Subject: Rover for marking out road works

We rent survey equipment to road contractors and want to add a GNSS site marking rover: a small self-driving machine that sprays guide dots at surveyed points. Crews still do this on foot, in traffic. We would take 100 a year. They will be hired by people who have never seen one, bounced about in vans and left out in the rain.

Dots should fall within 20 mm of their coordinates. It should drive at 7 km/h, climb and park on a 15% slope, and stop within 1.5 m on level road if power fails. Paint must stop then too. Jobs and corrections come by radio from the operator's tablet.

One charge must last eight hours at an average draw of 60 W. Our depot chargers suit 25.2 V nominal lithium packs. Crews must be able to take the battery off without tools.

It has to carry two of our 750 ml marking cans, one of them ready to spray. They measure 66 x 310 mm, weigh 0.7 kg full and spray upside down. The valve needs 30 N and 2.3 mm of travel. Crews should be able to set the spray height over at least 20 mm by hand. It must also take our 185 mm GNSS antennas, which have the 5/8-11 survey thread and a TNC socket.

To fit our vans it may be 1.1 m long, 0.8 m wide and 0.95 m high at most. Two people will lift it, so no more than 30 kg with both cans. Loose stones of 20 mm must pass beneath it. The spray gear will get knocked: it should stand 100 N at the nozzle, from ahead or behind, without lasting damage.

# The design

I size everything for the full 30 kg, 294 N. A 15% slope pulls back with 44 N, and rolling on rough asphalt adds about 9 N, so the drives must push 53 N. For vans and small ledges I allow four times the static load on each wheel.

**Keeping the wheels out of the wet paint**

Four fixed wheels would be the simplest chassis. They scrub when they turn: with a 500 mm wheelbase and a grip of 0.7, turning on the spot takes 0.7 x 294 x 0.25 = 51 N m. On a 500 mm track that is 103 N a side, or 13.4 N m at a 260 mm wheel. Two driven wheels and a castor avoid it. The castor runs on the centre line at the tail, so a nozzle on the centre line ahead of it would have its fresh dots rolled over. I put the nozzle 352 mm to the left, 59 mm outside the tyre and in line with the axle.

The antenna could stand over the axle, nearer the nozzle. There it would stay still while the rover turns on the spot, and tell nothing about heading. At the castor's swivel, 512 mm behind the axle, it moves 9 mm for each degree. The price is 621 mm between antenna and nozzle, so a degree of heading error moves the dot 11 mm. The antenna's mount is 770 mm up, where a degree of tilt costs 13 mm. An inertial unit on a rubber-mounted tray corrects both.

The battery lies across the nose, ahead of the axle, and keeps weight on the driven wheels. I estimate the centre of mass 98 mm behind the axle and 228 mm up, still to be tested.

**Pushing, holding and stopping**

7 km/h on 260 mm tyres is 143 rpm. A 3,000 rpm motor through 19:1 gives 158 rpm, or 7.7 km/h. Each bought 90 W gearmotor gives 4.5 N m continuously, so the pair pushes 2 x 4.5 / 0.13 = 69 N against the 53 N needed. Its spring-applied brake holds 0.2 x 19 = 3.8 N m at the wheel. Two hold 58 N, against 44 N on the slope. From 7 km/h, 30 kg stops in 1.94² / (2 x 58 / 30) = 0.97 m, plus the brakes' delay.

The reducer's 12 mm shaft must not carry the wheel. The wheel's middle is 91 mm beyond the reducer's face, and a shock of four times two fifths of the weight, 470 N, bends the shaft there to about 250 MPa. The shaft therefore slides into a C45 stub axle, 20 mm across, in two 6004 bearings. The wheel overhangs the outer bearing's middle by 29 mm: 13.6 N m, 17 MPa in the axle and about 1.1 kN on that bearing. 100 N sideways at the road adds 13 N m, which makes 34 MPa and 1.7 kN.

Gearmotor, flange and turned aluminium bearing housing form one cartridge, which slides into a 60 x 60 x 3 mm tube. Four M6 screws draw it against the front and bottom walls as in a V-block, so the tube's bore needs no machining. Hard braking would lift the tail at an estimated 6.7 N m a wheel, so the controller holds braking and reversing to 5.7 N m.

The castor takes at most a quarter of the weight on level ground, 74 N, and 300 N in a shock. It has 80 mm of trail and swivels on two more 6004 bearings. The tail's floor is raised to 281 mm so that the wheel can swing right round; turned forward, it clears the floor's ramp by 29 mm.

**Opening the valve**

A small tubular solenoid pulls 18 N at the start of its 10 mm stroke and holds 25 N continuously. Neither opens a 30 N valve directly. A folded stainless lever with arms of 66 and 17 mm, 3.9:1, brings the valve down to 7.7 N at the plunger and lifts the nozzle 2.5 mm. The return spring adds about 3 N at full stroke. Without current, spring and valve close.

The can stands upside down on its own nozzle in a turned acetal shoe, and a slit collar clamps it there, so there is no gap to adjust. A printed seat and two aluminium cheeks keep paint mist off the lever. All this rides on a 30 mm channel that slides 25 mm in a side bracket and is clamped by a star knob.

100 N at the nozzle, from ahead, acts 262 mm below the arm that carries the bracket. A 30 x 30 x 1.5 mm tube sees 26 N m of twist, 11 MPa, and 12 MPa of bending. To keep that off the 1.5 mm side plate, a 5 mm backing plate leads it into a tube across the hull.

**Hull and battery**

A moulded tub would need large tools for 100 a year. I laser-cut and fold 5052 sheet: 3 mm for the belly, 1.5 mm for sides and deck, 1 mm for the cover. Tabs and notches place the pieces for welding. The hull narrows towards the tail. Square tubes are sawn, round pieces turned, and the awkward plastic shapes sintered in PA12, which needs no tool. The cover squeezes a 5 mm sponge to 3.5 mm on ten posts, so no one can overtighten it.

Eight hours at 60 W is 480 Wh. Seven cells in series make 25.2 V. With 18650 cells of 3.35 Ah, five in parallel give 422 Wh and fall short; six give 42 x 3.6 x 3.35 = 506 Wh, which lasts 8.4 h when new but only 7.6 h at 90% capacity. I therefore use 21700 cells of 5 Ah, five in parallel: 35 x 3.6 x 5 = 630 Wh. The tyres leave no room for a wider case, so the cells stand in staggered columns of three and two, and the case is 81 mm deep to take their 70 mm. The two cell holders are alike, with 36 places, of which one stays empty. The pack hangs on a rail by a hook along its whole case. Pull the index plunger, slide the pack 12 mm, lift it 4.5 mm up the wall, and it comes away. Two 10 mm pegs centre it before the contacts meet.

Motor leads rise through a slot in the drive tube and the floor. The battery lead enters by a gland, and the sprayer has its own M12 plug. Headers on the control board that lie within one lead's reach differ in series or pin count. The stop button cuts the contactor, brakes and solenoid together.

**Putting it together and keeping it going**

The hull is welded, drilled for the cover's posts and coated. The drive cartridges slide in, then castor, lamps and battery dock follow. The motor controller, fuse box and contactor are screwed to the floor; the other electronics are built on their tray at the bench. Drive wheels come next, then the sprayer's arm, the cover, the mast, the sprayer itself and the battery. The left wheel comes off only after the sprayer's arm: four screws, with two dowels to bring the nozzle back to its place.

**Against the brief**

- Length: met, 959 mm with the castor trailing and 900 mm with it turned in, of 1,100 mm.
- Width and height: met, 682 and 833 mm, of 800 and 950 mm.
- Mass: met on estimate, under 30 kg. My working figure is 21.9 kg with both cans, but the parts add up nearer 24.5 kg. To be weighed.
- Speed: met, 7.7 km/h at 24 V. In proportion 7 km/h needs 21.7 V; if a test below that falls short, the pack must cut off there.
- Slope: met at 30 kg, for climbing (69 N against 53 N) and parking (58 N against 44 N).
- Stop without power: 0.97 m plus the brakes' delay, at most 0.27 s for 1.5 m, to be tested. Above 21.7 V the controller must hold it to 7 km/h. Downhill it takes longer: on 15% the slope leaves the brakes 58 - 44 = 14 N, and 7 km/h needs 4.0 m. The controller therefore holds it to 3.5 km/h downhill, which gives 0.97² / (2 x 14 / 30) = 1.0 m plus the delay. This must be tried on a slope before any rover is hired out.
- Eight hours at 60 W: met, 10.5 h with a new pack and 9.4 h at 90% capacity. The 60 W average is to be tested.
- Charger voltage: met, 25.2 V.
- Battery off without tools: met.
- Dots within 20 mm: to be tested. Heading and tilt each need to be known to about half a degree. That takes 12 mm; the receiver's share must still be worked out.
- Tablet link: a Bluetooth modem with its own whip; range to be tested.
- Cans: met, one in the sprayer and one in a holder on the right.
- Valve: force met, 11 N of 18 N at the plunger; travel 2.5 mm against 2.3 mm, so play in the lever is to be tested. If it takes over 0.2 mm, the pivot must move outwards.
- Paint stops without power: met, by spring and valve.
- Spray height: met, 25 mm.
- Antenna: met, 5/8-11 stud and TNC plug.
- Stones: met. The sprayer clears the road by 30 mm at its lowest, 26 mm with the right wheel on a stone, the drive tube's saddle screws by 93 mm.
- 100 N at the nozzle: to be tested. Rail and bracket see only 24 MPa, but a push from behind levers the rail over the bracket's lower edge and pulls the height knob with 100 x 164 / 25 = 660 N. Its stud, clinch nut and the rail's wall must be worked out for that. A push from the side twists the open rail; the brief asks only for pushes from ahead or behind, so I accept that.
- Rain: to be tested.
- Vans: to be tested. Mast and battery hook must still be worked out for shocks, and the loose spare can needs a strap.
- Newcomers: to be tried out; the model has no labels or instructions yet.

The can clamp's rim is only 1.4 mm thick where its mouth flares for easy loading. Whether it stands knocks is open; if not, the collar must be thicker.

design.py (build123d, millimetres) builds the pieces and their assembly, and ends with product, the parts list, where each made piece names the folder of its shop programs. Its other words: bodies: what moves as one, the first standing still; joins: how the copies of a body hold; joints: a tree, each at 0 in the pose drawn; after: joints that move first; holds_by: the pair that keeps a setting, or hand, or load; lifts_off: kept on by its weight, or free to be pulled out; stops: copies that meet at the end of a range; loops: pins that close a linkage; couples: gears, screws, belts and cables; followers: pushed along until they touch; rolls: how it runs on the floor; springs: their two ends; order: each copy with the way it comes from, and how far; show: about six seconds of the product at work; along: threaded on before the wire is fixed; yearly: how many are made in a year; spec: the ratings, loads, sizes and flows of such a product; drives: what moves each axis; tools: tool points with their payload; unit: two parts of one bought reducer or screw; harnesses: wires and cables with their ends, holds and runs, cut to length. Part 1 of 4:

FILE: design.py
"""GNSS site marking rover. x runs along the axle toward the sprayer, y toward the tail, z up."""
from functools import cache
from math import atan, cos, degrees, radians, sin, tan

from build123d import *

RIGHT, LEFT = SIDES = (-1, 1)
ALONG_X = Plane.YZ.location
SLAB, PLATE, WALL, SHEET, SKIN = 5, 3, 2, 1.5, 1
LEAD_IN = 0.5
EDGE_BREAK = 0.25  # brushed onto the open cut edges of pieces too large to tumble
CLEAR = {3: 3.4, 4: 4.5, 5: 5.5, 6: 6.6, 8: 9, 10: 11}
CLINCH = {3: (4.2, 6.3, 1.5), 4: (5.4, 7.9, 2), 5: (6.4, 8.7, 2), 6: (8.7, 11, 4)}  # hole, body, height
RIVET = {4: (6, 9, 0.8), 5: (7, 10, 1)}  # hole, flange, flange height
PITCH = {3: 0.5, 4: 0.7, 5: 0.8, 6: 1, 8: 1.25, 10: 1.5}
SINK = {4: 8.96, 5: 11.2, 8: 17.92}  # ISO 10642
PILOT = 2.8  # for 3.5 mm thread-forming screws

# Axes
TYRE_D, TYRE_W, TRACK = 260, 85, 500
AXLE_Z = TYRE_D / 2
TUBE_W, TUBE_PLAY = 60, 0.3  # each drive is drawn against the tube's front and bottom walls, as in a V-block
SWIVEL_Y, TRAIL = 512, 80  # the castor swivels under the mast
RIM_D, RIM_LIP_D, RIM_W, RIM_T = 100, 120, 55, 1.5  # 4 inch rim for a 3.00-4 tyre
HUB_D, HUB_FLANGE_D, HUB_FLANGE_T, HUB_PCD = 32, 60, 8, 48
VALVE_R, VALVE_Z, VALVE_ANGLE = 34, 12, 245

# Hull: a tapered tub under a faceted roof
HALF_W, TAPER = 157, 3.5
ROOF_Z, ROOF_RISE, ROOF_HALF, FACET = 408.5, 4, 89, 30
COVER_GAP, SKIRT_GAP, COVER_R, GASKET_T = 3.5, 2, 10, 5
DECK_DROP = SKIN + COVER_GAP
DECK_INSET = 0.5  # the deck lies on the sides' inner edges, and the bead fills the open corner
FLOOR_Z = AXLE_Z + TUBE_PLAY + TUBE_W / 2
FLOOR_END, RAMP_END, TAIL_Z = 250, 350, 281  # floor and ramp
FLOOR_TABS, TAB_PLAY = ((60, 90), (170, 200)), 0.1  # locate the sides on the belly for welding
TUBE_LUG = (14, 6)  # on each side, sets the drive tube square for welding
BEAM_H, BEAM_W, BEAM_FROM, BEAM_TO, BEAM_PROUD = 40, 20, 365, 626, 2
BEAM_TOP, BEAM_Z = TAIL_Z + BEAM_H, TAIL_Z + BEAM_H / 2
TAIL_FOOT, TAIL_Y, TAIL_KNEE = 610, 553, 404
VENT = (415, 460, 2.5)
FILTER = (55, 10, 3)  # keeps spray out of the vent
HATCH_FROM, HATCH_TO, HATCH_RAIL = -92, 532, 28
COVER_FRONT, COVER_EAR, COVER_END = -112, -152, 568
COVER_SCREW_Y, COVER_SCREW_IN, COVER_POST_D = (-141, 275, 530), 13, 7.1
SKIRT = [(-78, 248), (5, 248, 6), (22, 228, 6), (208, 232, 10), (208, 372, 14), (378, 380, 8), (396, 398, 8), (580, 408)]
SKIRT_NOTCH = (55, 332)  # clears the sprayer's foot and socket on the left
HANDLE_D, HANDLE_OUT, EYE_R, EYE_TANG = 18, 23, 15, 30
CROSS_Y, CROSS_Z, CROSS_W = 10, 298, 30
BEARER_Y, BEARER_W = 95, 20
BEARER_Z = TAIL_Z + PLATE - RIVET[4][2] - BEARER_W / 2

# Hood, lamps and aerials
NOSE_Y, NOSE_Z, LEAN = -205, 407, 38
HOOD_TOP, HOOD_HALF, HOOD_SLOPE, HOOD_LEG, HOOD_DEEP, HOOD_THICK = 74, 168, 33, 114, 40, 25
HOOD_KNEE = (HOOD_HALF - HOOD_TOP) * tan(radians(HOOD_SLOPE))
SLOPE_L = (HOOD_HALF - HOOD_TOP) / cos(radians(HOOD_SLOPE))
STRIP = (104, 30, 0.5)
WALL_TOP = 85  # down the slope from the hood's crown
PANEL_Y, CHIN_Z, LAMP_Z, RANGER_X = -198, 306, 337, 82
FLASHER_L, FLASHER_H, FLASHER_HOLES, FLASHER_LEAD = 122, 34, 100, -25
LAMP_GAP, LAMP_SEAL = 1.4, 2
SEAL_DEEP = HOOD_THICK + LAMP_GAP - LAMP_SEAL / 2
STOP_Y, AMBER = -171, (-116, -162)
WHIP_X, WHIP_Y, WHIP_Z, WHIP_L = -52, -156, 410, 225
MAST_D, ANTENNA_Z, STUD_COLLAR = 25, 770, 17
UNC_D, UNC_PITCH = 15.875, 2.309  # 5/8-11 UNC survey thread
TNC, TNC_L, SMA_D = (20, -41), 40, 6.35
COAX_HOLE = (-39, 490)

# Drives, measured outward from the centre line
TUBE_HALF, SADDLE_L, SADDLE_SCREW, SADDLE_GAP, SADDLE_SEAL = 198, 140, (30, 0), RIVET[5][2], 1.5
SPIGOT_D = TUBE_W - 2 * (PLATE + TUBE_PLAY)
MOTOR_D, BRAKE_D, ENCODER_AT, BRAKE_AT, MOTOR_AT, REDUCER_AT, FLANGE_AT, FLANGE_END = 52, 38, 9, 21, 46, 104, 159, 179
REDUCER_PILOT, REDUCER_PCD, SHAFT_D, SHAFT_L, RATIO = 32, 40, 12, 25, 19
FLANGE_PILOT, FLANGE_NOTCH = 42, 14  # gearmotor, flange and bearing housing go into the tube as one cartridge
AXLE_AT, QUILL_L, QUILL_DRILL, CHIP_HOLE = 164, 22, 11, 5  # the reducer's shaft slides into the stub axle
SHAFT_KEY, QUILL_KEYWAY = (4, 16, 7.5), (4, 20, 7.8)  # DIN 6885: width, length, reach from the axis
HOUSING_AT, FLANGE_SCREW, HOUSING_SCREW, HOUSING_END = 166, 173, 187, 238
JOURNAL, BEARING_D, BEARING_W, SPACER_L, COLLAR_D, RELIEF_D = 20, 42, 12, 10, 25, 36  # 6004 bearings
BEARING_AT, PAIR_L = 193, 2 * BEARING_W + SPACER_L
PAIR_END = BEARING_AT + PAIR_L
SHAFT_GROOVE, BORE_GROOVE = (19, 1.3), (44.5, 1.85)  # DIN 471 20 and DIN 472 42
SEAL_AT, HUB_AT, HUB_END = 230.5, 240, 286
HUB_CAP_D, HUB_CAP_T = 30, 5
HUB_KEY = (6, 32, 264, 3.5)  # DIN 6885: width, length, middle, depth
CABLE_SLOT, CABLE_SLOT_Y, SERVICE_D = (56, 22), 14, 36

# Castor
FORK_T, FORK_W, FORK_TOP, FORK_R, FORK_CROWN, FORK_LAP, FORK_EYE = 5, 100, 276, 8, (-42, 42), 42, 18
HEAD_Z, HEAD_H, HEAD_PCD, HEAD_FLANGE = TAIL_Z + PLATE, 64, 64, 9
CASTOR_HUB_L, CASTOR_BEARING = 50, (12, 24, 6)  # 6901 bearings

# Battery: X across the robot, Y up the front wall, Z out of it
BATTERY_DOWN, CASE_L, CASE_HALF, CASE_BACK, CASE_FACE, CASE_PANEL = 175, 300, 55, 17, 98, 1.4
CASE_MID = (CASE_BACK + CASE_FACE) / 2
KEY_CAP_L, PLUG_CAP_L, DOCK_X = 50, 22, 198
DOCK_AT = CASE_L / 2 + PLUG_CAP_L
PORTS = [(y, z) for y in (7 - CASE_HALF, CASE_HALF - 7) for z in (CASE_BACK + 7, CASE_FACE - 7)]
CELL_D, CELL_L, CELL_PITCH, CELL_ROWS, SERIES = 21.2, 70, 20, (-31.7, -8.9, 13.9), 7  # 7S5P
# From the middle outward, columns of three and of two cells in turn
CELL_COLUMNS = [(11.4 + 19.8 * k, [y + 11.4 for y in CELL_ROWS[:2]] if k % 2 else CELL_ROWS) for k in range(SERIES)]
CELL_Z = CASE_MID - (CELL_L + CASE_PANEL) / 2
LINK_T, HOLDER_T, HOLDER_RIB, LINER_T, BMS_Y = 0.3, 8, 2.7, 0.5, 27
CAP_SEAL, CAP_REBATE, CAP_SPIGOT = 1.5, (1.8, 1), 4  # sponge in a rebate of that width and depth
DOCK_SEAL, DOCK_RECESS = (42, 28, 2), 1.4  # sponge round the contacts
PLUG_SIZE, PLUG_FLOAT, PLUG_NECK, PIN_L, SOCKET_DEEP = (30, 16), 0.8, 4.5, 6, 9
PEG_D, PEG_L, PEG_PLAY = 10, 10.5, 0.2  # the pegs centre the battery before the pins meet, and the plug floats further than they play
PEG_SLOT = 12  # the lower peg enters a slot that points at the upper one, and takes up the scatter of their distance
KEY_X, KEY_Z, LATCH_X, LATCH_Y, LATCH_LIFT = -180, 41, -180, -36, 6
LATCH_BOSS = (20, 12)
# The case hangs on the rail by a hook along its whole length. It slides off its dock, still hanging; only there can it be lifted up the wall and out
HANGER_W, HANGER_TOP, HOOK_LIP, UNDOCK, UNHOOK = 30, CASE_BACK - 0.3, 4, 12, 4.5
HANGER_SPACER = (15, CLEAR[5], HANGER_TOP - SLAB - PLATE)
LUG_X, LUG_L, LUG_HALF, LUG_PLAY = -184, 6, 12, 0.4  # runs in an L-shaped gate of the cradle
DOCK_PEGS = [ALONG_X * Pos(y, CASE_MID) for y in (-31, 31)]
RAIL_SCREW_X = (-120, -40, 40, 120)

# Sprayer, about the can's axis
NOZZLE_X, CAN_D, CAN_L, CAN_TOP = 352, 66, 310, 395
CUP_L = CAN_L + 18
RAIL_W, RAIL_Y, RAIL_FROM, RAIL_TO = 30, -64, 30, 408
KNOB_Z, GUIDE_Z, SPARE_NUT_Z, HEIGHT_TRAVEL = 225, 266, 324, 25
GUIDE_D, GUIDE_L, LEAD_HOLE = 12, 7, 9  # the guide sleeve stands on the rail, round the clinch nut's hole
FOOT_SIZE, DOWEL_D = (74, 58), 4  # two dowels bring the outrigger back to its place after a wheel change
BRACKET_X, BRACKET_FROM, BRACKET_TO = 309, 200, 326
CLAMP_Z, CLAMP_H, CLAMP_EAR, CLAMP_W, CLAMP_SLIT, CLAMP_MOUTH = 287, 26, 40, 42, 4.5, 68  # closes on cans of 65 to 66
SOLENOID_Y, SOLENOID_Z, SOLENOID_L, SOLENOID_NOSE, STROKE = -49, 88, 60, 17, 10
BLOCK_SIZE, BLOCK_HOLE, BLOCK_THREAD = (RAIL_W - 2 * WALL - 0.1, 25, 12), 14.5, 7.2
PIVOT_Y, PIVOT_Z, PIVOT_HOLE, PIVOT_HALF = 17, 50, 4.2, RAIL_W / 2 + WALL
LEVER_W, LEVER_T, LEVER_LOW, CROWN_R = 21, 1.5, 42, 6  # 3.9:1; its two crowns lift the shoe 2.5 mm, on the can's axis
LEVER_SWING = round(degrees(atan(STROKE / (PIVOT_Y - SOLENOID_Y))) + 0.05, 1)
# Each can stands on its own nozzle in the shoe (7 N, against 30 N to open) and is clamped there, so no gap is left to set
NOZZLE_Z, SHOE_D, SHOE_NECK, SHOE_FROM, SHOE_TO = 57, 24, 17, 36, 63
SEAT_Z, SEAT_TOP, SEAT_END = 38.5, 62, 35

# Spare can holder
SPARE_Y, SPARE_Z, RING_Z, RING_R, ROD_D, ROD_BEND = 238, 151, (205, 300), 38, 8, 14
STAY_ANGLES = (132, 82)

# Electronics
TRAY_HALF, TRAY_FROM, TRAY_TO, MOUNT_H = 92, 82, 430, 15
TRAY_Z = HEAD_Z + MOUNT_H
BOARD_SIZE, BOARD_Y, BOARD_T, BOARD_LIFT = (140, 90), 150, 1.6, 8
BOARD_HOLES = [(x, y) for x in (-65, 0, 65) for y in (-40, 40)]
BOARD_PLUGS = {  # middle and nets of each header
    "J1": (37, -38, ["+24V", "GND"]), "J3": (24, -38, ["SAFE", "COIL"]), "J4": (51, -38, ["SAFE", "SPRAY"]), "J5": (12, -38, ["CANH", "CANL", "GND"]),
    "J2": (-23, -38, ["+24V", "SAFE", "STOP", "GND", "+24V", "AMBER", "+24V", "FLASH", "+5V", "RANGE", "GND"]),
    "J10": (-51, -38, ["SAFE", "BRAKE", "SAFE", "BRAKE"]),
    "J6": (48, 38, ["+3V3", "SDA", "SCL", "GND"]), "J7": (16, 38, ["+5V", "TX", "RX", "GND"]), "J8": (-25, 38, ["PPS", "GND"])}
# Headers within reach of one lead differ in series or pin count, so no lead fits the wrong one
PLUG_SERIES = {**dict.fromkeys(BOARD_PLUGS, "XH"), "J1": "VH", "J3": "PH", "J6": "PH"}
UNITS = {  # middle, length, width, height, distance between the two tapped holes in the base
    "Motor controller": ((-20, 170, FLOOR_Z + PLATE), 130, 80, 28, 110),
    "Fuse box": ((105, 62, FLOOR_Z + PLATE), 60, 40, 26, 44),
    "Contactor": ((100, 160, FLOOR_Z + PLATE), 44, 32, 36, 30),
    "Inertial unit": ((66, 322, TRAY_Z + SHEET), 40, 30, 14, 28),
    "Computer": ((25, 265, TRAY_Z + SHEET), 94, 64, 26, 78),
    "Modem": ((-60, 265, TRAY_Z + SHEET), 46, 74, 18, 30),
    "RTK receiver": ((0, 375, TRAY_Z + SHEET), 90, 56, 16, 74)}

CUT, COMMON = Mode.SUBTRACT, Mode.INTERSECT
FLIP = Rot(180, 0, 0)
ROOF = Pos(0, 0, ROOF_Z) * Rot(ROOF_RISE, 0, 0)
NOSE = Pos(0, NOSE_Y, NOSE_Z) * Rot(90 + LEAN, 0, 0)
BATTERY = NOSE * Pos(0, -BATTERY_DOWN)
SPRAYER = Pos(NOZZLE_X, 0)
SWIVEL = Pos(0, SWIVEL_Y)


# ---------------------------------------------------------------- places

def half_width(y):
    return HALF_W - y * tan(radians(TAPER))


def nose_y(z):
    return NOSE_Y + (NOSE_Z - z) * tan(radians(LEAN))


def facing(x, y, z, way):
    return Plane((x, y, z), x_dir=(0, 1, 0) if way[0] else (1, 0, 0), z_dir=way).location


def up(z):
    return Pos(0, 0, z)


def on_side(side, y, z):
    """On a side plate's outer face: Z out of it, Y up."""
    return Pos(side * half_width(y), y, z) * Rot(0, 0, side * (90 + TAPER)) * Rot(90, 0, 0)


def on_roof(x, y, drop=0):
    """On the roof, or on the surface that lies drop under it: Z out of it."""
    flat = abs(x) < ROOF_HALF
    fall = drop if flat else (abs(x) - ROOF_HALF) * tan(radians(FACET)) + drop / cos(radians(FACET))
    z = ROOF_Z + y * tan(radians(ROOF_RISE)) - fall / cos(radians(ROOF_RISE))
    return Pos(x, y, z) * Rot(ROOF_RISE, 0 if flat else FACET * x / abs(x), 0)


def circle_of(pcd, z=0):
    return [Rot(0, 0, angle) * Pos(pcd / 2, 0, z) for angle in (45, 135, 225, 315)]


def radial(r, z, angles):
    return [Rot(0, 0, angle) * Pos(r, 0, z) * Rot(0, 90, 0) for angle in angles]


def within(frames, places):
    return [frame * place for frame in frames for place in places]


def shifted(places, z, turn=Location()):
    return [place * up(z) * turn for place in places]


DRIVES = [up(AXLE_Z) * Rot(0, 0, 90 * side) * Rot(90, 0, 0) for side in SIDES]
TUBE = Pos(0, TUBE_PLAY, AXLE_Z + TUBE_PLAY)
SEATS = [DRIVES[0] * Rot(0, 0, 90), DRIVES[1]]
CASTOR = Pos(0, SWIVEL_Y - TRAIL) * DRIVES[1]
WHEELS = shifted(DRIVES, TRACK / 2, Rot(0, 0, VALVE_ANGLE)) + [CASTOR]
SHAFTS = shifted(DRIVES, 0, Rot(0, 0, VALVE_ANGLE))
PAIRS = shifted(DRIVES, BEARING_AT) + [SWIVEL * up(HEAD_Z + PAIR_L) * FLIP]
BEARINGS = within(PAIRS, [up(0), up(BEARING_W + SPACER_L)])
CASTOR_ENDS = [CASTOR, CASTOR * FLIP]
FLANGE_SCREWS, HOUSING_SCREWS = (radial(SPIGOT_D / 2 + PLATE, z, (180, 270)) for z in (FLANGE_SCREW, HOUSING_SCREW))
PILOT_SCREWS, REDUCER_SCREWS = radial(SPIGOT_D / 2, FLANGE_SCREW, (0, 90)), circle_of(REDUCER_PCD, HOUSING_AT)
CHIP_ROOM = radial(JOURNAL / 2, AXLE_AT + QUILL_KEYWAY[1] + 1, [0])
SADDLE_NUTS = [Rot(0, 0, angle) * Pos(*SADDLE_SCREW, -TUBE_W / 2) * FLIP for angle in (0, 180)]
SADDLE_SCREWS = shifted(SADDLE_NUTS, SADDLE_GAP + SHEET)
HEAD_SCREWS = shifted(within([SWIVEL], circle_of(HEAD_PCD)), TAIL_Z, FLIP)
HOOD_SIDES = [NOSE * up(HOOD_DEEP / 2) * Rot(0, 90 - 90 * side, 0) for side in SIDES]
HOOD_SLOPES = [side * Pos(HOOD_TOP, 0) * Rot(0, 0, -HOOD_SLOPE) for side in HOOD_SIDES]
HOOD_LEGS = [side * Pos(HOOD_HALF, -HOOD_KNEE) * Rot(0, 0, -90) for side in HOOD_SIDES]
HOOD_CROWN = HOOD_SIDES[1] * Pos(-HOOD_TOP, 0)
SEAL_BEDS = [Pos(0, -SEAL_DEEP) * Rot(-90 * side, 0, 0) for side in SIDES]
STRIPS = [slope * Pos(SLOPE_L / 2, 0) * Rot(-90, 0, 0) for slope in HOOD_SLOPES]
BEAM_L = round((BEAM_TO - BEAM_FROM) / cos(radians(TAPER)), 1)
BEAM_ENDS = [Pos((on_side(side, BEAM_TO, BEAM_Z) * up(BEAM_PROUD - BEAM_W / 2)).position) * Rot(0, 0, side * TAPER) * ALONG_X for side in SIDES]
BEAM_CAPS = [end * facing(-BEAM_L, PLATE / 2, -side * (BEAM_PROUD + SHEET - 1) / 2, (-1, 0, 0)) for side, end in zip(SIDES, BEAM_ENDS)]
EYE_SCREW = Pos(-EYE_TANG / 2, -BEAM_H / 2) * Rot(90, 0, 0)
EYES = [Pos((end * Pos(-EYE_TANG / 2, 0)).position) * ALONG_X * Pos(EYE_TANG / 2, 0) for end in BEAM_ENDS]
HANDLE_END = (EYES[1] * Pos(HANDLE_OUT, 0)).position
HANDLE_L = round(2 * HANDLE_END.X + BEAM_W - 4)
HANDLE = Pos(0, HANDLE_END.Y, BEAM_Z) * ALONG_X
COVER_SCREWS = [on_roof(side * (half_width(y) - COVER_SCREW_IN), y) for side in SIDES for y in COVER_SCREW_Y]
COVER_SCREWS += [on_roof(side * 35, y) for side in SIDES for y in (HATCH_FROM - 9, HATCH_TO + 10)]
VENTS = [on_side(side, (VENT[0] + VENT[1]) / 2, BEAM_TOP + FILTER[1] / 2) * up(-SHEET) * FLIP for side in SIDES]
LAMP_SCREWS = [NOSE * Pos(x, -103, -PLATE) * FLIP for x in (-105, -50, 50, 105)]
FLASHER, RANGER = (Pos(x, PANEL_Y, LAMP_Z) * Rot(90, 0, 0) for x in (0, RANGER_X))
FLASHER_SCREWS = [FLASHER * Pos(side * FLASHER_HOLES / 2, 0, 5) for side in SIDES]
STOP, AMBER_LAMP, PEDESTAL = (on_roof(x, y, DECK_DROP) for x, y in ((0, STOP_Y), AMBER, (WHIP_X, WHIP_Y)))
PEDESTAL_SCREWS = [PEDESTAL * Pos(x, 27, 3) for x in (-9, 9)]
WHIP = Pos(WHIP_X, WHIP_Y, WHIP_Z)
MAST_GROMMET, COAX_GROMMET = on_roof(0, SWIVEL_Y), on_roof(*COAX_HOLE)
MAST_FOOT = HEAD_Z + HEAD_H
MAST_L = ANTENNA_Z - MAST_FOOT - 2 * STUD_COLLAR
ANTENNA = SWIVEL * up(ANTENNA_Z)
GLAND = NOSE * Pos(62, -272)
SPRAY_SOCKET = on_side(LEFT, -72, 274)
FOOT = on_side(LEFT, CROSS_Y, CROSS_Z)
FOOT_HOLES, FOOT_DOWELS = ([Pos(x, y) for x in (-28, 28) for y in rows] for rows in ((-20, 20), (0,)))
SPARE_PLATE = on_side(RIGHT, SPARE_Y, sum(RING_Z) / 2)
SPARE_HOLES = [Pos(0, y) for y in (-24, 24)]
SPARE = Pos((on_side(RIGHT, SPARE_Y, 0) * up(PLATE + RING_R + ROD_D / 2)).position)
RAIL_HOLES = [Pos(x, 0) for x in RAIL_SCREW_X]
LATCH = Pos(LATCH_X, LATCH_Y) * FLIP
KEY_SWITCH = facing(KEY_X, CASE_HALF, KEY_Z, (0, 1, 0))
PACK_VENT = facing(KEY_X + 8, 6.5 - CASE_HALF, CASE_MID, (0, 1, 0))
DOCK = Pos(DOCK_AT, 0, CASE_MID) * ALONG_X
SOCKET_SCREWS = [Pos(0, side * 13, -SOCKET_DEEP - 3) * FLIP for side in SIDES]
DOCK_SCREWS = [facing(DOCK_X + PLATE, y, z, (1, 0, 0)) for y in (-40, 40) for z in (CASE_MID - 24, CASE_MID + 24)]
CAP_SCREWS = [facing(side * (CASE_L / 2 + 6), y, z, (side, 0, 0)) for side in SIDES for y, z in PORTS]
GROUP_X = [(k - (SERIES - 1) / 2) * 2 * CELL_PITCH for k in range(SERIES)]
CELL_SPOTS = [Pos(side * x, y) for side, columns in ((RIGHT, CELL_COLUMNS[::-1]), (LEFT, CELL_COLUMNS)) for x, rows in columns for y in rows]
# The middle group leaves one of its six places empty, so that both holders are alike
CELLS = [spot * (up(CELL_Z + CELL_L) * FLIP if k // 5 % 2 else up(CELL_Z)) for k, spot in enumerate(CELL_SPOTS[:20] + CELL_SPOTS[21:])]
LINKS = [Pos(x + CELL_PITCH, 0, CELL_Z - LINK_T if k % 2 else CELL_Z + CELL_L) for k, x in enumerate(GROUP_X[:-1])]
END_LINKS = [Pos(GROUP_X[0], 0, CELL_Z - LINK_T), Pos(GROUP_X[-1], 0, CELL_Z + CELL_L)]
HOLDERS = [up(CELL_Z), up(CELL_Z + CELL_L) * Rot(0, 180, 0)]
RAIL_NUTS = [facing(0, RAIL_Y + WALL, z, (0, 1, 0)) for z in (KNOB_Z, GUIDE_Z, SPARE_NUT_Z)]
SEAT_SCREWS, CHEEK_SCREWS, TIP_SCREWS, CLAMP_SCREWS = ([facing(side * x, y, z, (side, 0, 0)) for side in SIDES for y in row] for x, row, z in (
    (PIVOT_HALF, (SOLENOID_Y - 8, SOLENOID_Y + 8), RAIL_FROM + 5.5), (PIVOT_HALF, (SOLENOID_Y - 9, SOLENOID_Y + 9), SOLENOID_Z - BLOCK_SIZE[2] / 2),
    (PIVOT_HALF, (SEAT_END - 5,), PIVOT_Z), (RAIL_W / 2, (SOLENOID_Y - 8, SOLENOID_Y + 8), CLAMP_Z)))
SPRAYER_SCREWS = SEAT_SCREWS + TIP_SCREWS + CLAMP_SCREWS
BLOCK_THREADS = shifted(CHEEK_SCREWS, BLOCK_SIZE[0] / 2 - PIVOT_HALF)
SOLENOID_LEAD = facing(-RAIL_W / 2, SOLENOID_Y, SOLENOID_Z + SOLENOID_L + 23, (-1, 0, 0))
PIVOT = Pos(0, PIVOT_Y, PIVOT_Z) * ALONG_X
CLAMP_KNOB = facing(CLAMP_W / 2, CLAMP_EAR, CLAMP_Z, (1, 0, 0))
CANS = [SPRAYER * up(CAN_TOP) * FLIP, SPARE * up(SPARE_Z)]
MOUNTS = [Pos(side * 80, y, HEAD_Z) for y in (BEARER_Y, TRAY_TO - 13) for side in SIDES]
BOARD = Pos(0, BOARD_Y, TRAY_Z + BOARD_LIFT)
BOARD_POSTS = [Pos(x, BOARD_Y + y, TRAY_Z) for x, y in BOARD_HOLES]
TIE_MOUNTS = ([Pos(x, 88, FLOOR_Z + PLATE) for x in (-36, -12, 12, 36)] + [Pos(x, CROSS_Y, CROSS_Z + CROSS_W / 2) for x in (-85, -20, 95)]
              + [facing(x, BEARER_Y - BEARER_W / 2, BEARER_Z, (0, -1, 0)) for x in (-56, 6, 28, 56)] + [Pos(x, y, TRAY_Z + SHEET) for x, y in ((-29, 312), (82, 255))])
UNIT_HOLES = [Pos(at) * Pos(side * holes / 2, 0) for at, _, _, _, holes in UNITS.values() for side in SIDES]
FLOOR_SCREWS, MODULE_SCREWS = shifted(UNIT_HOLES[:6], -PLATE, FLIP), shifted(UNIT_HOLES[6:], -SHEET, FLIP)

# Turned pieces: where they start, then each diameter with the place where it ends
SEAT_FIT, SLIP_FIT = JOURNAL + 0.01, JOURNAL - 0.03  # k6 under bearings, f7 in the hub
BEARING_SEAT = BEARING_D + 0.02  # H7: the outer rings stand still under their load, and slide in by hand
WHEEL_SEAT = CASTOR_BEARING[1] - 0.01  # N7 in aluminium
AXLE_STEPS = (AXLE_AT, (JOURNAL - 0.2, BEARING_AT - 5), (SEAT_FIT, PAIR_END), (COLLAR_D, HUB_AT), (SLIP_FIT, HUB_END - 1))
AXLE_BORE = (AXLE_AT, (SHAFT_D, AXLE_AT + QUILL_L))
HOUSING_STEPS = (HOUSING_AT, (SPIGOT_D, TUBE_HALF + PLATE), (TUBE_W + 1, TUBE_HALF + PLATE + 5), (MOTOR_D, HOUSING_END))
HOUSING_BORE = (HOUSING_AT, (FLANGE_PILOT, FLANGE_END + 0.5), (RELIEF_D, BEARING_AT), (BEARING_SEAT, HOUSING_END))
FLANGE_STEPS = (FLANGE_AT, (SPIGOT_D - 0.2, HOUSING_AT), (FLANGE_PILOT - 0.02, FLANGE_END))
FLANGE_BORE = (FLANGE_AT, (REDUCER_PILOT, FLANGE_AT + 3), (JOURNAL + 2, FLANGE_END))
HUB_STEPS = (HUB_AT - TRACK / 2, (HUB_D - 0.1, RIM_T), (HUB_FLANGE_D - 1, RIM_T + HUB_FLANGE_T), (HUB_D, HUB_END - TRACK / 2))
HUB_BORE = (HUB_STEPS[0], (JOURNAL, HUB_END - TRACK / 2))
HUB_CAP_STEPS = (0, (HUB_CAP_D, HUB_CAP_T))
SPACER_STEPS, SPACER_BORE = (0, (COLLAR_D + 1, SPACER_L)), (0, (JOURNAL + 0.2, SPACER_L))
OUTER_SPACER_STEPS, OUTER_SPACER_BORE = (0, (BEARING_D - 0.2, SPACER_L)), (0, (RELIEF_D + 1, SPACER_L))
HEAD_STEPS = (0, (78, HEAD_FLANGE), (50, PAIR_L + 11), (30, HEAD_H))
HEAD_BORE = (0, (BEARING_SEAT, PAIR_L), (RELIEF_D, PAIR_L + 6), (UNC_D, HEAD_H))
STEM_STEPS = (FORK_TOP - HEAD_Z, (34, -3), (COLLAR_D, 0), (SEAT_FIT, PAIR_L + 4))
CASTOR_SEAT = CASTOR_HUB_L / 2 - CASTOR_BEARING[2]
CASTOR_HUB_STEPS = (-CASTOR_HUB_L / 2, *HUB_STEPS[1:3], (HUB_D, CASTOR_HUB_L / 2))
CASTOR_HUB_BORE = (-CASTOR_HUB_L / 2, (WHEEL_SEAT, -CASTOR_SEAT), (21, CASTOR_SEAT), (WHEEL_SEAT, CASTOR_HUB_L / 2))
CASTOR_AXLE_STEPS = (-FORK_W / 2, (CASTOR_BEARING[0] - 0.02, FORK_W / 2))
SLEEVE_L = (FORK_W - CASTOR_HUB_L) / 2
SLEEVE_D, SLEEVE_BORE = 15, 12.2
STUD_STEPS = (-STUD_COLLAR - 25, (MAST_D - 2 * SHEET - 0.15, -STUD_COLLAR), (MAST_D, 0), (UNC_D, 18))
STUD_RELIEF = (12.8, 4)
GUIDE_STEPS, GUIDE_BORE = (0, (GUIDE_D, SLAB + 0.5), (16, GUIDE_L)), 6.2
SHOE_STEPS = (SHOE_FROM, (SHOE_NECK, PIVOT_Z + CROWN_R), (SHOE_D, SHOE_TO))
SHOE_BORE = (SHOE_FROM, (14, NOZZLE_Z - 3), (10, NOZZLE_Z), (14.6, SHOE_TO))
THREAD_DEPTH = 18


# ---------------------------------------------------------------- features

def outline(points, place=Location()):
    """A face through (x, y) corners; a third number rounds that corner."""
    with BuildSketch(mode=Mode.PRIVATE) as sketch:
        Polygon(*[p[:2] for p in points], align=None)
        for x, y, radius in (p for p in points if len(p) > 2):
            fillet(sketch.vertices().sort_by_distance((x, y, 0))[0], radius)
    return place * sketch.face()


def prism(points, z0, z1, place=Location(), mode=Mode.ADD):
    extrude(outline(points, place * up(z0)), z1 - z0, dir=Plane(place).z_dir, mode=mode)


def block(x0, x1, y0, y1, z0, z1, r=0, place=Location(), mode=Mode.ADD):
    prism([(x, y, r) if r else (x, y) for x, y in ((x0, y0), (x1, y0), (x1, y1), (x0, y1))], z0, z1, place, mode)


def pad(length, width, z0, z1, r=0, place=Location(), mode=Mode.ADD):
    block(-length / 2, length / 2, -width / 2, width / 2, z0, z1, r, place, mode)


def slot(length, width, z0, z1, place=Location(), mode=CUT):
    with BuildSketch(mode=Mode.PRIVATE) as sketch:
        SlotOverall(length, width)
    extrude(place * up(z0) * sketch.face(), z1 - z0, mode=mode)


def hexagon(flats, z0, z1, place=Location(), mode=Mode.ADD):
    r = flats / 2 / cos(radians(30))
    prism([(r * cos(radians(a)), r * sin(radians(a))) for a in range(0, 360, 60)], z0, z1, place, mode)


def boss(d, z0, z1, *places, mode=Mode.ADD):
    with Locations(*shifted(places or [Location()], (z0 + z1) / 2)):
        Cylinder(d / 2, z1 - z0, mode=mode)


def hole(d, z0, z1, *places):
    boss(d, z0, z1, *places, mode=CUT)


def tap_drill(d):
    return round(d - PITCH[d] + 0.01, 1)


def tapped(d, depth, *places):
    """Blind threads under the places, drilled three pitches deeper."""
    hole(d, -depth, 0, *places)
    hole(tap_drill(d), -depth - 3 * PITCH[d], 0, *places)


def countersunk(d, depth, *places):
    with Locations(*places):
        CounterSinkHole(CLEAR[d] / 2, SINK[d] / 2, depth, 90)


def spun(points, mode=Mode.ADD):
    """Revolves (radius, z) corners about Z."""
    revolve(outline(points, Plane.XZ.location), Axis.Z, mode=mode)


def contour(steps, inside=False):
    """The (radius, z) corners of a stepped shaft or bore, with a lead-in on each free edge."""
    z0, *steps = steps
    way, points = -1 if inside else 1, []
    for k, (d, z1) in enumerate(steps):
        first, last = (min(LEAD_IN, way * (d - steps[j][0]) / 2) if 0 <= j < len(steps) else LEAD_IN for j in (k - 1, k + 1))
        points += [(d / 2 - way * first, z0), (d / 2, z0 + LEAD_IN)] if first > 0 else [(d / 2, z0)]
        points += [(d / 2, z1 - LEAD_IN), (d / 2 - way * last, z1)] if last > 0 else [(d / 2, z1)]
        z0 = z1
    return list(dict.fromkeys((round(r, 4), z) for r, z in points))


def turned(steps, bore=None):
    spun(contour(steps) + (contour(bore, True) if bore else [(0, steps[0]), (0, steps[-1][1])])[::-1])


def bent(points, t, r):
    """The section of a sheet that lies to the left of a line of corners, bent to the inner radius r."""
    line = [Vector(p) for p in points]
    ways = [(b - a).normalized() for a, b in zip(line, line[1:])]
    near, far = [], []
    for p, a, b in zip(line, ways[:1] + ways, ways + ways[-1:]):
        q, turn = p + Vector(0, 0, 1).cross(a + b) * t / (1 + a.dot(b)), a.cross(b).Z
        radii = [(r + t,), (r,)][::1 if turn > 0 else -1] if abs(turn) > 1e-6 else [(), ()]
        near.append((p.X, p.Y, *radii[0]))
        far.append((q.X, q.Y, *radii[1]))
    return near + far[::-1]


def both_halves(points):
    return points + [(-p[0], *p[1:]) for p in points[::-1]]


def plan(inset, y0=-260, y1=660):
    """The hull seen from above, inset from the side plates' outer faces."""
    return both_halves([(half_width(y) - inset / cos(radians(TAPER)), y) for y in (y0, y1)])


def behind_nose(gap):
    """Seen from the side: all that lies gap behind the front wall's face."""
    return [(nose_y(z) + gap / cos(radians(LEAN)), z) for z in (500, 100)] + [(700, 100), (700, 500)]


@cache
def hull(drop, inset, r):
    """The body under the roof, with its long edges rounded."""
    edge, reach = ROOF_HALF - drop * tan(radians(FACET / 2)), 120
    with BuildPart(mode=Mode.PRIVATE) as body:
        prism(both_halves([(edge, -drop), (edge + reach, -drop - reach * tan(radians(FACET))), (edge + reach, -400)]), -700, 300, ROOF * Rot(90, 0, 0))
        prism(plan(inset), 150, 500, mode=COMMON)
        fillet([e for e in body.edges() if e.length > 800 and e.center().Z > 300], r)
    return body.part


def sheet_on(body, whole, t, sides):
    """A sheet of thickness t under what trimming has left of a hull's roof and, if asked, of its sides."""
    skin = [f for f in whole.faces() if f.normal_at().Z > 0.1 or sides and abs(f.normal_at().X) > 0.9]
    faces = [f for f in body.faces() if any(all(s.distance_to(v) < 1e-4 for v in f.vertices()) and f.normal_at().dot(s.normal_at()) > 0.85 for s in skin)]
    return Solid.thicken(Shell(faces), -t)


def box_tube(x0, x1, wide, high, wall=SHEET, y=0):
    """Rectangular tube along X."""
    pad(wide, high, x0, x1, place=Pos(0, y) * ALONG_X)
    pad(wide - 2 * wall, high - 2 * wall, x0, x1, place=Pos(0, y) * ALONG_X, mode=CUT)


def brushed(blank, t):
    """A piece of sheet of thickness t, with both edges of its cut outline broken."""
    cuts = [f for f in blank.faces() if blank.is_inside(f.center() - 1.1 * t * f.normal_at())]
    rims = {e for f in blank.faces() if f not in cuts for e in f.outer_wire().edges()}
    with BuildPart() as piece:
        add(blank.chamfer(EDGE_BREAK, None, [e for f in cuts for e in f.edges() if e in rims]))
    return piece.part


def local(frame, places):
    return within([frame.inverse()], places)


# ---------------------------------------------------------------- chassis

def make_belly():
    top = (NOSE * Pos(0, -WALL_TOP)).position
    line = [(top.Y, top.Z), (nose_y(FLOOR_Z), FLOOR_Z), (FLOOR_END, FLOOR_Z), (RAMP_END, TAIL_Z), (TAIL_FOOT - BEAM_W, TAIL_Z)]
    with BuildPart() as belly:
        prism(bent(line, PLATE, 4), -200, 200, ALONG_X)
        prism(plan(SHEET), 100, 500, mode=COMMON)
        for y0, y1 in FLOOR_TABS:
            prism(plan(0, y0 + TAB_PLAY, y1 - TAB_PLAY), FLOOR_Z, FLOOR_Z + PLATE)
        for end in BEAM_ENDS:
            block(-BEAM_L, 0, -BEAM_H, BEAM_H, -BEAM_W / 2, BEAM_W / 2, place=end, mode=CUT)
        slot(*CABLE_SLOT, -1, 4, TUBE * Pos(0, CABLE_SLOT_Y, TUBE_W / 2))
        hole(RELIEF_D + 1, TAIL_Z, HEAD_Z, SWIVEL)
        hole(CLEAR[6], -PLATE, 0, *HEAD_SCREWS)
        hole(CLEAR[4], -PLATE, 0, *FLOOR_SCREWS, *MOUNTS[2:])
        hole(4, -PLATE, 0, *LAMP_SCREWS)
        hole(CLINCH[5][0], -PLATE, 0, *within([BATTERY], RAIL_HOLES))
        hole(16.2, -PLATE, 0, GLAND)
    return belly.part


def side_plate(side, holes):
    front, (vent0, vent1, vent_h) = -157, VENT
    eaves = [(y, on_roof(half_width(y) - SHEET, y, DECK_DROP + SHEET).position.Z) for y in (TAIL_Y, front)]
    lip = NOSE_Z - (front - 0.2 - NOSE_Y) / tan(radians(LEAN))
    behind, (lug_l, lug_h) = TUBE_PLAY + TUBE_W / 2 + TAB_PLAY, TUBE_LUG
    lug = [(behind, FLOOR_Z), (behind, FLOOR_Z - lug_h, 1), (behind + lug_l - lug_h, FLOOR_Z - lug_h, 2), (behind + lug_l, FLOOR_Z)]
    notches = [corner for y0, y1 in FLOOR_TABS for corner in ((y0, FLOOR_Z), (y0, FLOOR_Z + PLATE), (y1, FLOOR_Z + PLATE), (y1, FLOOR_Z))]
    corners = [(front, lip), (nose_y(FLOOR_Z) + 0.2, FLOOR_Z, 7), *lug, *notches, (FLOOR_END, FLOOR_Z, 7), (RAMP_END, TAIL_Z, 4), (BEAM_FROM, TAIL_Z), (BEAM_FROM, BEAM_TOP),
               (vent0, BEAM_TOP), (vent0, BEAM_TOP + vent_h), (vent1, BEAM_TOP + vent_h), (vent1, BEAM_TOP), (TAIL_FOOT, BEAM_TOP), (TAIL_Y, TAIL_KNEE), *eaves]
    with BuildPart() as plate:
        prism([(side * y / cos(radians(TAPER)), *rest) for y, *rest in corners], -SHEET, 0)
        for d, places in holes:
            hole(d, -SHEET, 0, *local(on_side(side, 0, 0), places))
    return plate.part


def right_blank():
    return side_plate(RIGHT, [(CLEAR[5], within([SPARE_PLATE], SPARE_HOLES))])


def left_blank():
    return side_plate(LEFT, [(CLEAR[5], within([FOOT], FOOT_HOLES)), (CLEAR[DOWEL_D], within([FOOT], FOOT_DOWELS)), (16.2, [SPRAY_SOCKET])])


def make_right_side():
    return brushed(right_blank(), SHEET)


def make_left_side():
    return brushed(left_blank(), SHEET)


def deck_blank():
    whole = hull(DECK_DROP, -20, COVER_R + SHEET)
    with BuildPart() as deck:
        add(whole)
        prism(plan(DECK_INSET, y1=TAIL_Y), 100, 500, mode=COMMON)
        prism(behind_nose(SHEET * sin(radians(LEAN - ROOF_RISE)) + 0.01), -200, 200, ALONG_X, COMMON)
        prism([(*corner, 6) for corner in plan(HATCH_RAIL, HATCH_FROM, HATCH_TO)], 100, 500, mode=CUT)
        block(-1, 1, HATCH_TO - 1, TAIL_Y, 100, 500, mode=CUT)  # butt joint, closed by the tail wall's weld
        add(sheet_on(deck.part, whole, SHEET, False), mode=Mode.REPLACE)
        hole(16.2, -3, 1, STOP, PEDESTAL)
        hole(12.2, -3, 1, AMBER_LAMP)
        hole(CLINCH[3][0], -6, 0, *PEDESTAL_SCREWS)
    return deck.part


def make_deck():
    """The posts' holes are drilled after welding, so that they meet those of the cover."""
    with BuildPart() as deck:
        add(deck_blank())
        hole(COVER_POST_D, -DECK_DROP - 3, 0, *COVER_SCREWS)
    return deck.part


def wall_blank():
    with BuildPart() as wall:
        prism(bent([(TAIL_FOOT - 1, BEAM_TOP + 0.87), (TAIL_Y, TAIL_KNEE), (TAIL_Y, 460)], SHEET, SHEET), -200, 200, ALONG_X)
        add(hull(DECK_DROP + SHEET, -20, COVER_R), mode=COMMON)
        prism(plan(SHEET), 100, 500, mode=COMMON)
    return wall.part


def make_tail_wall():
    return brushed(wall_blank(), SHEET)


def make_tail_beam():
    with BuildPart() as beam:
        box_tube(-BEAM_L, 0, BEAM_H, BEAM_W)
        chamfer(beam.faces().filter_by(Axis.X).edges(), EDGE_BREAK)
        hole(CLEAR[5], -SHEET, 0, EYE_SCREW)
    return beam.part


def make_beam_cap():
    """Shuts the beam's inner end against water."""
    with BuildPart() as cap:
        pad(BEAM_H - PLATE, BEAM_W - BEAM_PROUD - SHEET - 1, 0, SHEET, 1)
    return cap.part


def backing_blank():
    """Leads the outrigger's moment into the cross tube."""
    with BuildPart() as backing:
        pad(*FOOT_SIZE, 0, SLAB, 6)
        pad(CROSS_W + 1.2, CROSS_W + 0.6, 0, SLAB, mode=CUT)
        hole(CLINCH[5][0], 0, SLAB, *FOOT_HOLES)
    return backing.part


DOWEL_PRESS, DOWEL_SLIP = DOWEL_D - 0.02, DOWEL_D + 0.03


def dowelled(blank, d):
    with BuildPart() as plate:
        add(blank)
        hole(d, 0, SLAB, *FOOT_DOWELS)
    return plate.part


def make_foot_backing():
    return dowelled(backing_blank(), DOWEL_PRESS)


def make_holder_rib():
    """Stiffens the side behind the spare can."""
    with BuildPart() as rib:
        block(-8, 8, FLOOR_Z + PLATE - sum(RING_Z) / 2, 128, 0, SLAB)
        hole(CLINCH[5][0], 0, SLAB, *SPARE_HOLES)
    return rib.part


def cross_member(y, wide, high, inset, holes=()):
    with BuildPart() as tube:
        box_tube(-200, 200, wide, high)
        prism(plan(inset), -high, high, Pos(0, -y), COMMON)
        for place in holes:
            hole(RIVET[4][0], high / 2 - SHEET, high / 2, Pos(place.position.X, 0))
    return tube.part


def make_tail_bar():
    return cross_member(TAIL_FOOT - BEAM_W / 2, BEAM_W, BEAM_H, BEAM_W - BEAM_PROUD)


def make_cross_tube():
    return cross_member(CROSS_Y, CROSS_W, CROSS_W, SHEET)


def make_tray_bearer():
    return cross_member(BEARER_Y, BEARER_W, BEARER_W, SHEET, MOUNTS[:2])


HOOD_CUTS = {"top": (2 * HOOD_TOP, HOOD_SLOPE / 2, HOOD_SLOPE / 2),  # outer length and both mitres
             "slope": (SLOPE_L, HOOD_SLOPE / 2, 45 - HOOD_SLOPE / 2),
             "leg": (HOOD_LEG - HOOD_KNEE, 45 - HOOD_SLOPE / 2, 0)}


def hood_tube(length, first, last):
    with BuildPart() as tube:
        box_tube(0, length, HOOD_THICK, HOOD_DEEP, y=-HOOD_THICK / 2)
        fillet([e for e in tube.edges().filter_by(Axis.X) if abs(e.center().Z) > HOOD_DEEP / 2 - 1], SHEET)
        prism([(0, 0), (length, 0), (length - HOOD_THICK * tan(radians(last)), -HOOD_THICK), (HOOD_THICK * tan(radians(first)), -HOOD_THICK)], -HOOD_DEEP, HOOD_DEEP, mode=COMMON)
    return tube.part


def make_hood_top():
    return hood_tube(*HOOD_CUTS["top"])


def make_hood_slope():
    return hood_tube(*HOOD_CUTS["slope"])


def make_hood_leg():
    return hood_tube(*HOOD_CUTS["leg"])


def make_reflector():
    with BuildPart() as strip:
        pad(*STRIP[:2], 0, STRIP[2], 4)
    return strip.part


def hood_opening(inset):
    deep = HOOD_THICK + inset
    return both_halves([(HOOD_TOP - deep * tan(radians(HOOD_SLOPE / 2)), -deep),
                        (HOOD_HALF - deep, -HOOD_KNEE - deep * tan(radians(45 - HOOD_SLOPE / 2))), (HOOD_HALF - deep, -140)])


def make_lamp_housing():
    wall = 2.5
    with BuildPart() as room:
        prism(hood_opening(LAMP_GAP + wall), -1, 90, NOSE)
        block(-200, 200, PANEL_Y + wall, 0, CHIN_Z + wall, 500, mode=COMMON)
        block(-200, 200, -150, -WALL_TOP - 2, -2, wall, place=NOSE, mode=CUT)
        hole(10, -PLATE - 12, 0, *LAMP_SCREWS)
        hole(9, -15, 0, *FLASHER_SCREWS)
    with BuildPart() as housing:
        prism(hood_opening(LAMP_GAP), 0, 90, NOSE)
        prism([(PANEL_Y, CHIN_Z, 4), (0, CHIN_Z), (0, 500), (PANEL_Y, 500)], -200, 200, ALONG_X, COMMON)
        add(room.part, mode=CUT)
        hole(PILOT, -PLATE - 13, 0, *LAMP_SCREWS)
        hole(PILOT, -16, 0, *FLASHER_SCREWS)
        hole(9, -4, 0, FLASHER * Pos(FLASHER_LEAD, 0))
        hole(22.4, -4, 0, RANGER)
    return housing.part


def lamp_seal(length, first, last):
    """A strip between a hood tube and the lamp housing, squeezed by 30%."""
    start, short = (SEAL_DEEP * tan(radians(mitre)) for mitre in (first, last))
    with BuildPart() as seal:
        block(start, length - short, HOOD_DEEP / 2 - 10, HOOD_DEEP / 2 - 1, -LAMP_SEAL / 2, LAMP_SEAL / 2)
    return seal.part


def make_top_seal():
    return lamp_seal(*HOOD_CUTS["top"])


def make_slope_seal():
    return lamp_seal(*HOOD_CUTS["slope"])


def make_leg_seal():
    return lamp_seal(*HOOD_CUTS["leg"])


def make_vent_filter():
    with BuildPart() as strip:
        pad(*FILTER[:2], 0, FILTER[2], 1)
    return strip.part


def cover_blank():
    whole = hull(0, -SKIRT_GAP - SKIN, COVER_R + SKIN)
    ear_z = NOSE_Z - (COVER_EAR - 3 - NOSE_Y) / tan(radians(LEAN))
    with BuildPart() as cover:
        add(whole)
        prism([(COVER_EAR, 500), (COVER_EAR, ear_z), *SKIRT, (SKIRT[-1][0], 500)], -200, 200, ALONG_X, COMMON)
        prism(both_halves([(100, COVER_FRONT), (124, COVER_FRONT - 14), (138, COVER_EAR - 2), (200, COVER_EAR - 2), (200, TAIL_Y), (116, TAIL_Y), (96, COVER_END)]), 100, 500, mode=COMMON)
        block(-200, SKIRT_NOTCH[0], 100, SKIRT_NOTCH[1], 100, 200, 8, ALONG_X, CUT)
        add(sheet_on(cover.part, whole, SKIN, True), mode=Mode.REPLACE)
        hole(CLEAR[5], -3, 1, *COVER_SCREWS)
        hole(32, -3, 1, MAST_GROMMET)
        hole(16, -3, 1, COAX_GROMMET)  # passes the TNC plug
    return cover.part


def make_cover():
    return brushed(cover_blank(), SKIN)


def make_cover_gasket():
    """Sponge that the cover squeezes by 30%; its ends are butt-glued at the tail."""
    proud = (GASKET_T + COVER_GAP) / 2  # the squeeze is drawn half into the cover and half into the deck
    whole = hull(DECK_DROP - proud, -20, COVER_R + SHEET + proud)
    with BuildPart() as gasket:
        add(whole)
        prism(plan(4, HATCH_FROM - 16, HATCH_TO + 17), 100, 500, mode=COMMON)
        prism(plan(HATCH_RAIL - 3, HATCH_FROM - 2, HATCH_TO + 3), 100, 500, mode=CUT)
        block(-0.25, 0.25, HATCH_TO, TAIL_Y, 100, 500, mode=CUT)
        add(sheet_on(gasket.part, whole, GASKET_T, False), mode=Mode.REPLACE)
        hole(8, -10, 2, *COVER_SCREWS)
    return gasket.part


EYE_T, EYE_THREAD = 12, 12
EYE_HALF = BEAM_H / 2 - SHEET
EYE_OUTLINE = [(-EYE_TANG, -EYE_HALF, 3), (2, -EYE_HALF), (HANDLE_OUT + EYE_R, 1.5 - EYE_R, 14), (HANDLE_OUT + EYE_R, EYE_R - 1.5, 14), (2, EYE_HALF - 1), (-EYE_TANG, EYE_HALF - 1, 3)]
EYE_BORE = HANDLE_D + 0.2


def eye_blank():
    with BuildPart() as eye:
        prism(EYE_OUTLINE, -EYE_T / 2, EYE_T / 2)
        hole(EYE_BORE, -EYE_T, EYE_T, Pos(HANDLE_OUT, 0))
    return eye.part


def make_handle_eye():
    with BuildPart() as eye:
        add(eye_blank())
        tapped(5, EYE_THREAD, EYE_SCREW * up(-SHEET))
    return eye.part


def ring(d, bore, length, z=0):
    with BuildPart() as piece:
        boss(d, z, z + length)
        hole(bore, z, z + length)
    return piece.part


def make_handle():
    return ring(HANDLE_D, HANDLE_D - 2 * SHEET, HANDLE_L, -HANDLE_L / 2)


def make_whip_pedestal():
    """Stands the whip upright on the sloping deck."""
    foot = WHIP.inverse() * PEDESTAL
    with BuildPart() as pedestal:
        block(-16, 16, -16, 33, 0, 3, 5, foot)
        loft([outline(both_halves([(15, -15, 5), (15, 22, 5)]), foot * up(3)), outline(both_halves([(10, -10, 4), (10, 10, 4)]))])
        hole(15, -30, -3)
        hole(6.6, -3, 0)
        hole(CLEAR[3], -3, 0, *local(WHIP, PEDESTAL_SCREWS))
    return pedestal.part


def make_mast():
    return ring(MAST_D, MAST_D - 2 * SHEET, MAST_L)

def make_mast_stud():
    with BuildPart() as stud:
        turned(STUD_STEPS)
        add(ring(UNC_D + 1, *STUD_RELIEF), mode=CUT)
    return stud.part


# ---------------------------------------------------------------- drives

def make_drive_tube():
    with BuildPart() as tube:
        box_tube(-TUBE_HALF, TUBE_HALF, TUBE_W, TUBE_W, PLATE)
        slot(*CABLE_SLOT, 0, TUBE_W, Pos(0, CABLE_SLOT_Y))
        hole(SERVICE_D, -TUBE_W, 0)
        hole(RIVET[5][0], -PLATE, 0, *SADDLE_NUTS)
        hole(CLEAR[6], -PLATE, 0, *local(TUBE, within(SEATS, FLANGE_SCREWS + HOUSING_SCREWS)))
    return tube.part


def make_tube_end():
    """Its hole stays clear of the bearing housing, whose shoulder is bedded on it in sealant."""
    with BuildPart() as end:
        pad(TUBE_W, TUBE_W, 0, PLATE, 1)
        hole(TUBE_W - 2 * PLATE + 1.5, 0, PLATE)
    return end.part


def make_saddle():
    """Closes the service opening under the motors' leads."""
    half, low = TUBE_W / 2 + SHEET + 3, -TUBE_W / 2 - SADDLE_GAP - SHEET
    with BuildPart() as saddle:
        prism(bent([(-half, 26), (-half, low), (half, low), (half, 26)], SHEET, 2), -SADDLE_L / 2, SADDLE_L / 2, ALONG_X)
        hole(CLEAR[5], -SHEET, 0, *SADDLE_SCREWS)
    return saddle.part


def make_saddle_gasket():
    """The rivet nuts' flanges limit its squeeze to a third."""
    with BuildPart() as gasket:
        pad(2 * SADDLE_SCREW[0] + 24, TUBE_W - 2, -SADDLE_SEAL / 2, SADDLE_SEAL / 2, 3)
        hole(RIVET[5][1] + 0.5, -TUBE_W, 0, *SADDLE_NUTS)
    return gasket.part


def make_cable_bush():
    length, width = CABLE_SLOT
    with BuildPart() as bush:
        slot(length + 6, width + 6, 0, 2, mode=Mode.ADD)
        slot(length - 0.8, width - 0.8, -2 * PLATE, 0, mode=Mode.ADD)
        slot(length - 4, width - 4, -2 * PLATE, 2)
        chamfer(bush.edges().group_by(Axis.Z)[0] + bush.edges().group_by(Axis.Z)[-1], 0.4)
    return bush.part


def make_bearing_housing():
    with BuildPart() as housing:
        turned(HOUSING_STEPS, HOUSING_BORE)
        hole(BORE_GROOVE[0], PAIR_END, PAIR_END + BORE_GROOVE[1])
        hole(6, -14, 0, *HOUSING_SCREWS)
        hole(CLEAR[6], -14, 0, *FLANGE_SCREWS)
        countersunk(4, 8, *PILOT_SCREWS)
    return housing.part


def make_motor_flange():
    with BuildPart() as flange:
        turned(FLANGE_STEPS, FLANGE_BORE)
        for place in REDUCER_SCREWS:
            slot(2 * FLANGE_NOTCH, FLANGE_NOTCH, 0, FLANGE_END - HOUSING_AT, place * Pos(FLANGE_NOTCH / 2, 0))
        countersunk(5, HOUSING_AT - FLANGE_AT, *REDUCER_SCREWS)
        hole(6, -SPIGOT_D / 2, 0, *FLANGE_SCREWS)
        hole(4, -SPIGOT_D / 2, 0, *PILOT_SCREWS)
    return flange.part


def key_seat(key, shaft):
    """The middle of a keyway's floor: Z out of it, X along the shaft."""
    return radial(shaft / 2 - key[3], key[2], [0])[0]


def make_stub_axle():
    (wide, long, reach), floor = QUILL_KEYWAY, AXLE_AT + QUILL_L
    with BuildPart() as axle:
        turned(AXLE_STEPS)
        spun([(0, AXLE_AT), *contour(AXLE_BORE, True)[:2], (SHAFT_D / 2, floor), (QUILL_DRILL / 2, floor), (QUILL_DRILL / 2, floor + 1), (0, floor + 1 + 0.3 * QUILL_DRILL)], CUT)
        block(0, reach, -wide / 2, wide / 2, AXLE_AT, AXLE_AT + long, mode=CUT)
        hole(CHIP_HOLE, -JOURNAL / 2, 0, *CHIP_ROOM)
        add(ring(COLLAR_D, *SHAFT_GROOVE, BEARING_AT - SHAFT_GROOVE[1]), mode=CUT)
        slot(HUB_KEY[1], HUB_KEY[0], 0, 6, key_seat(HUB_KEY, JOURNAL))
        tapped(8, THREAD_DEPTH, up(HUB_END - 1))
    return axle.part


def make_bearing_spacer():
    with BuildPart() as spacer:
        turned(SPACER_STEPS, SPACER_BORE)
    return spacer.part


def make_outer_spacer():
    with BuildPart() as spacer:
        turned(OUTER_SPACER_STEPS, OUTER_SPACER_BORE)
    return spacer.part


HUB_KEYWAY = JOURNAL / 2 + 2.8  # DIN 6885


def make_drive_hub():
    with BuildPart() as hub:
        turned(HUB_STEPS, HUB_BORE)
        block(0, HUB_KEYWAY, -HUB_KEY[0] / 2, HUB_KEY[0] / 2, -20, 50, mode=CUT)
        hole(5, 0, 12, *circle_of(HUB_PCD))
    return hub.part


def make_hub_cap():
    with BuildPart() as cap:
        turned(HUB_CAP_STEPS)
        countersunk(8, HUB_CAP_T, up(HUB_CAP_T))
    return cap.part


# ---------------------------------------------------------------- castor

def make_castor_head():
    with BuildPart() as head:
        turned(HEAD_STEPS, HEAD_BORE)
        hole(6, 0, HEAD_FLANGE, *circle_of(HEAD_PCD))
    return head.part


def make_castor_stem():
    with BuildPart() as stem:
        turned(STEM_STEPS)
        add(ring(COLLAR_D, *SHAFT_GROOVE, PAIR_L), mode=CUT)
        tapped(10, THREAD_DEPTH, up(STEM_STEPS[0]) * FLIP)
    return stem.part


def fork_outline():
    (front, rear), foot = FORK_CROWN, AXLE_Z - FORK_TOP - FORK_EYE
    return [(front, 1), (front, -20), (-TRAIL - 26, foot, 15), (-TRAIL + 10, foot, 15), (rear, -20), (rear, 1)]


def make_fork_crown():
    half = FORK_W / 2 + 2 * FORK_T
    with BuildPart() as crown:
        prism(bent([(half, -FORK_LAP), (half, 0), (-half, 0), (-half, -FORK_LAP)], FORK_T, FORK_R), -120, 120, Plane.XZ.location)
        prism(fork_outline(), -half, half, ALONG_X, COMMON)
        hole(CLEAR[10], -FORK_T, 0)
    return crown.part


def make_fork_leg():
    with BuildPart() as leg:
        prism(fork_outline(), -FORK_T / 2, FORK_T / 2)
        block(-120, 120, -FORK_T - FORK_R - 1, 2, -FORK_T, FORK_T, mode=CUT)
        hole(CLEAR[8], -FORK_T, FORK_T, Pos(-TRAIL, AXLE_Z - FORK_TOP))
    return leg.part


def make_castor_hub():
    with BuildPart() as hub:
        turned(CASTOR_HUB_STEPS, CASTOR_HUB_BORE)
        hole(5, 0, 12, *circle_of(HUB_PCD))
    return hub.part


def make_castor_axle():
    with BuildPart() as axle:
        turned(CASTOR_AXLE_STEPS)
        tapped(8, THREAD_DEPTH, up(FORK_W / 2), FLIP * up(FORK_W / 2))
    return axle.part


def make_axle_sleeve():
    return ring(SLEEVE_D, SLEEVE_BORE, SLEEVE_L)


def make_hub_sleeve():
    return ring(SLEEVE_D, SLEEVE_BORE, 2 * CASTOR_SEAT)


# ---------------------------------------------------------------- battery

def case_section(inset=0, back=CASE_BACK, panel=CASE_PANEL):
    """Round corners, a flute in each narrow side and a sunk panel in the face."""
    y, z0, z1, r = CASE_HALF - inset, back + inset, CASE_FACE - inset, 8 - inset
    flute = [(y, CASE_MID - 14 - inset / 3, 4), (y - 4, CASE_MID - 8 - inset / 3, 4), (y - 4, CASE_MID + 8 + inset / 3, 4), (y, CASE_MID + 14 + inset / 3, 4)]
    return both_halves([(y, z0, r), *flute, (y, z1, r)] + ([(32, z1), (27, z1 - panel)] if panel else []))
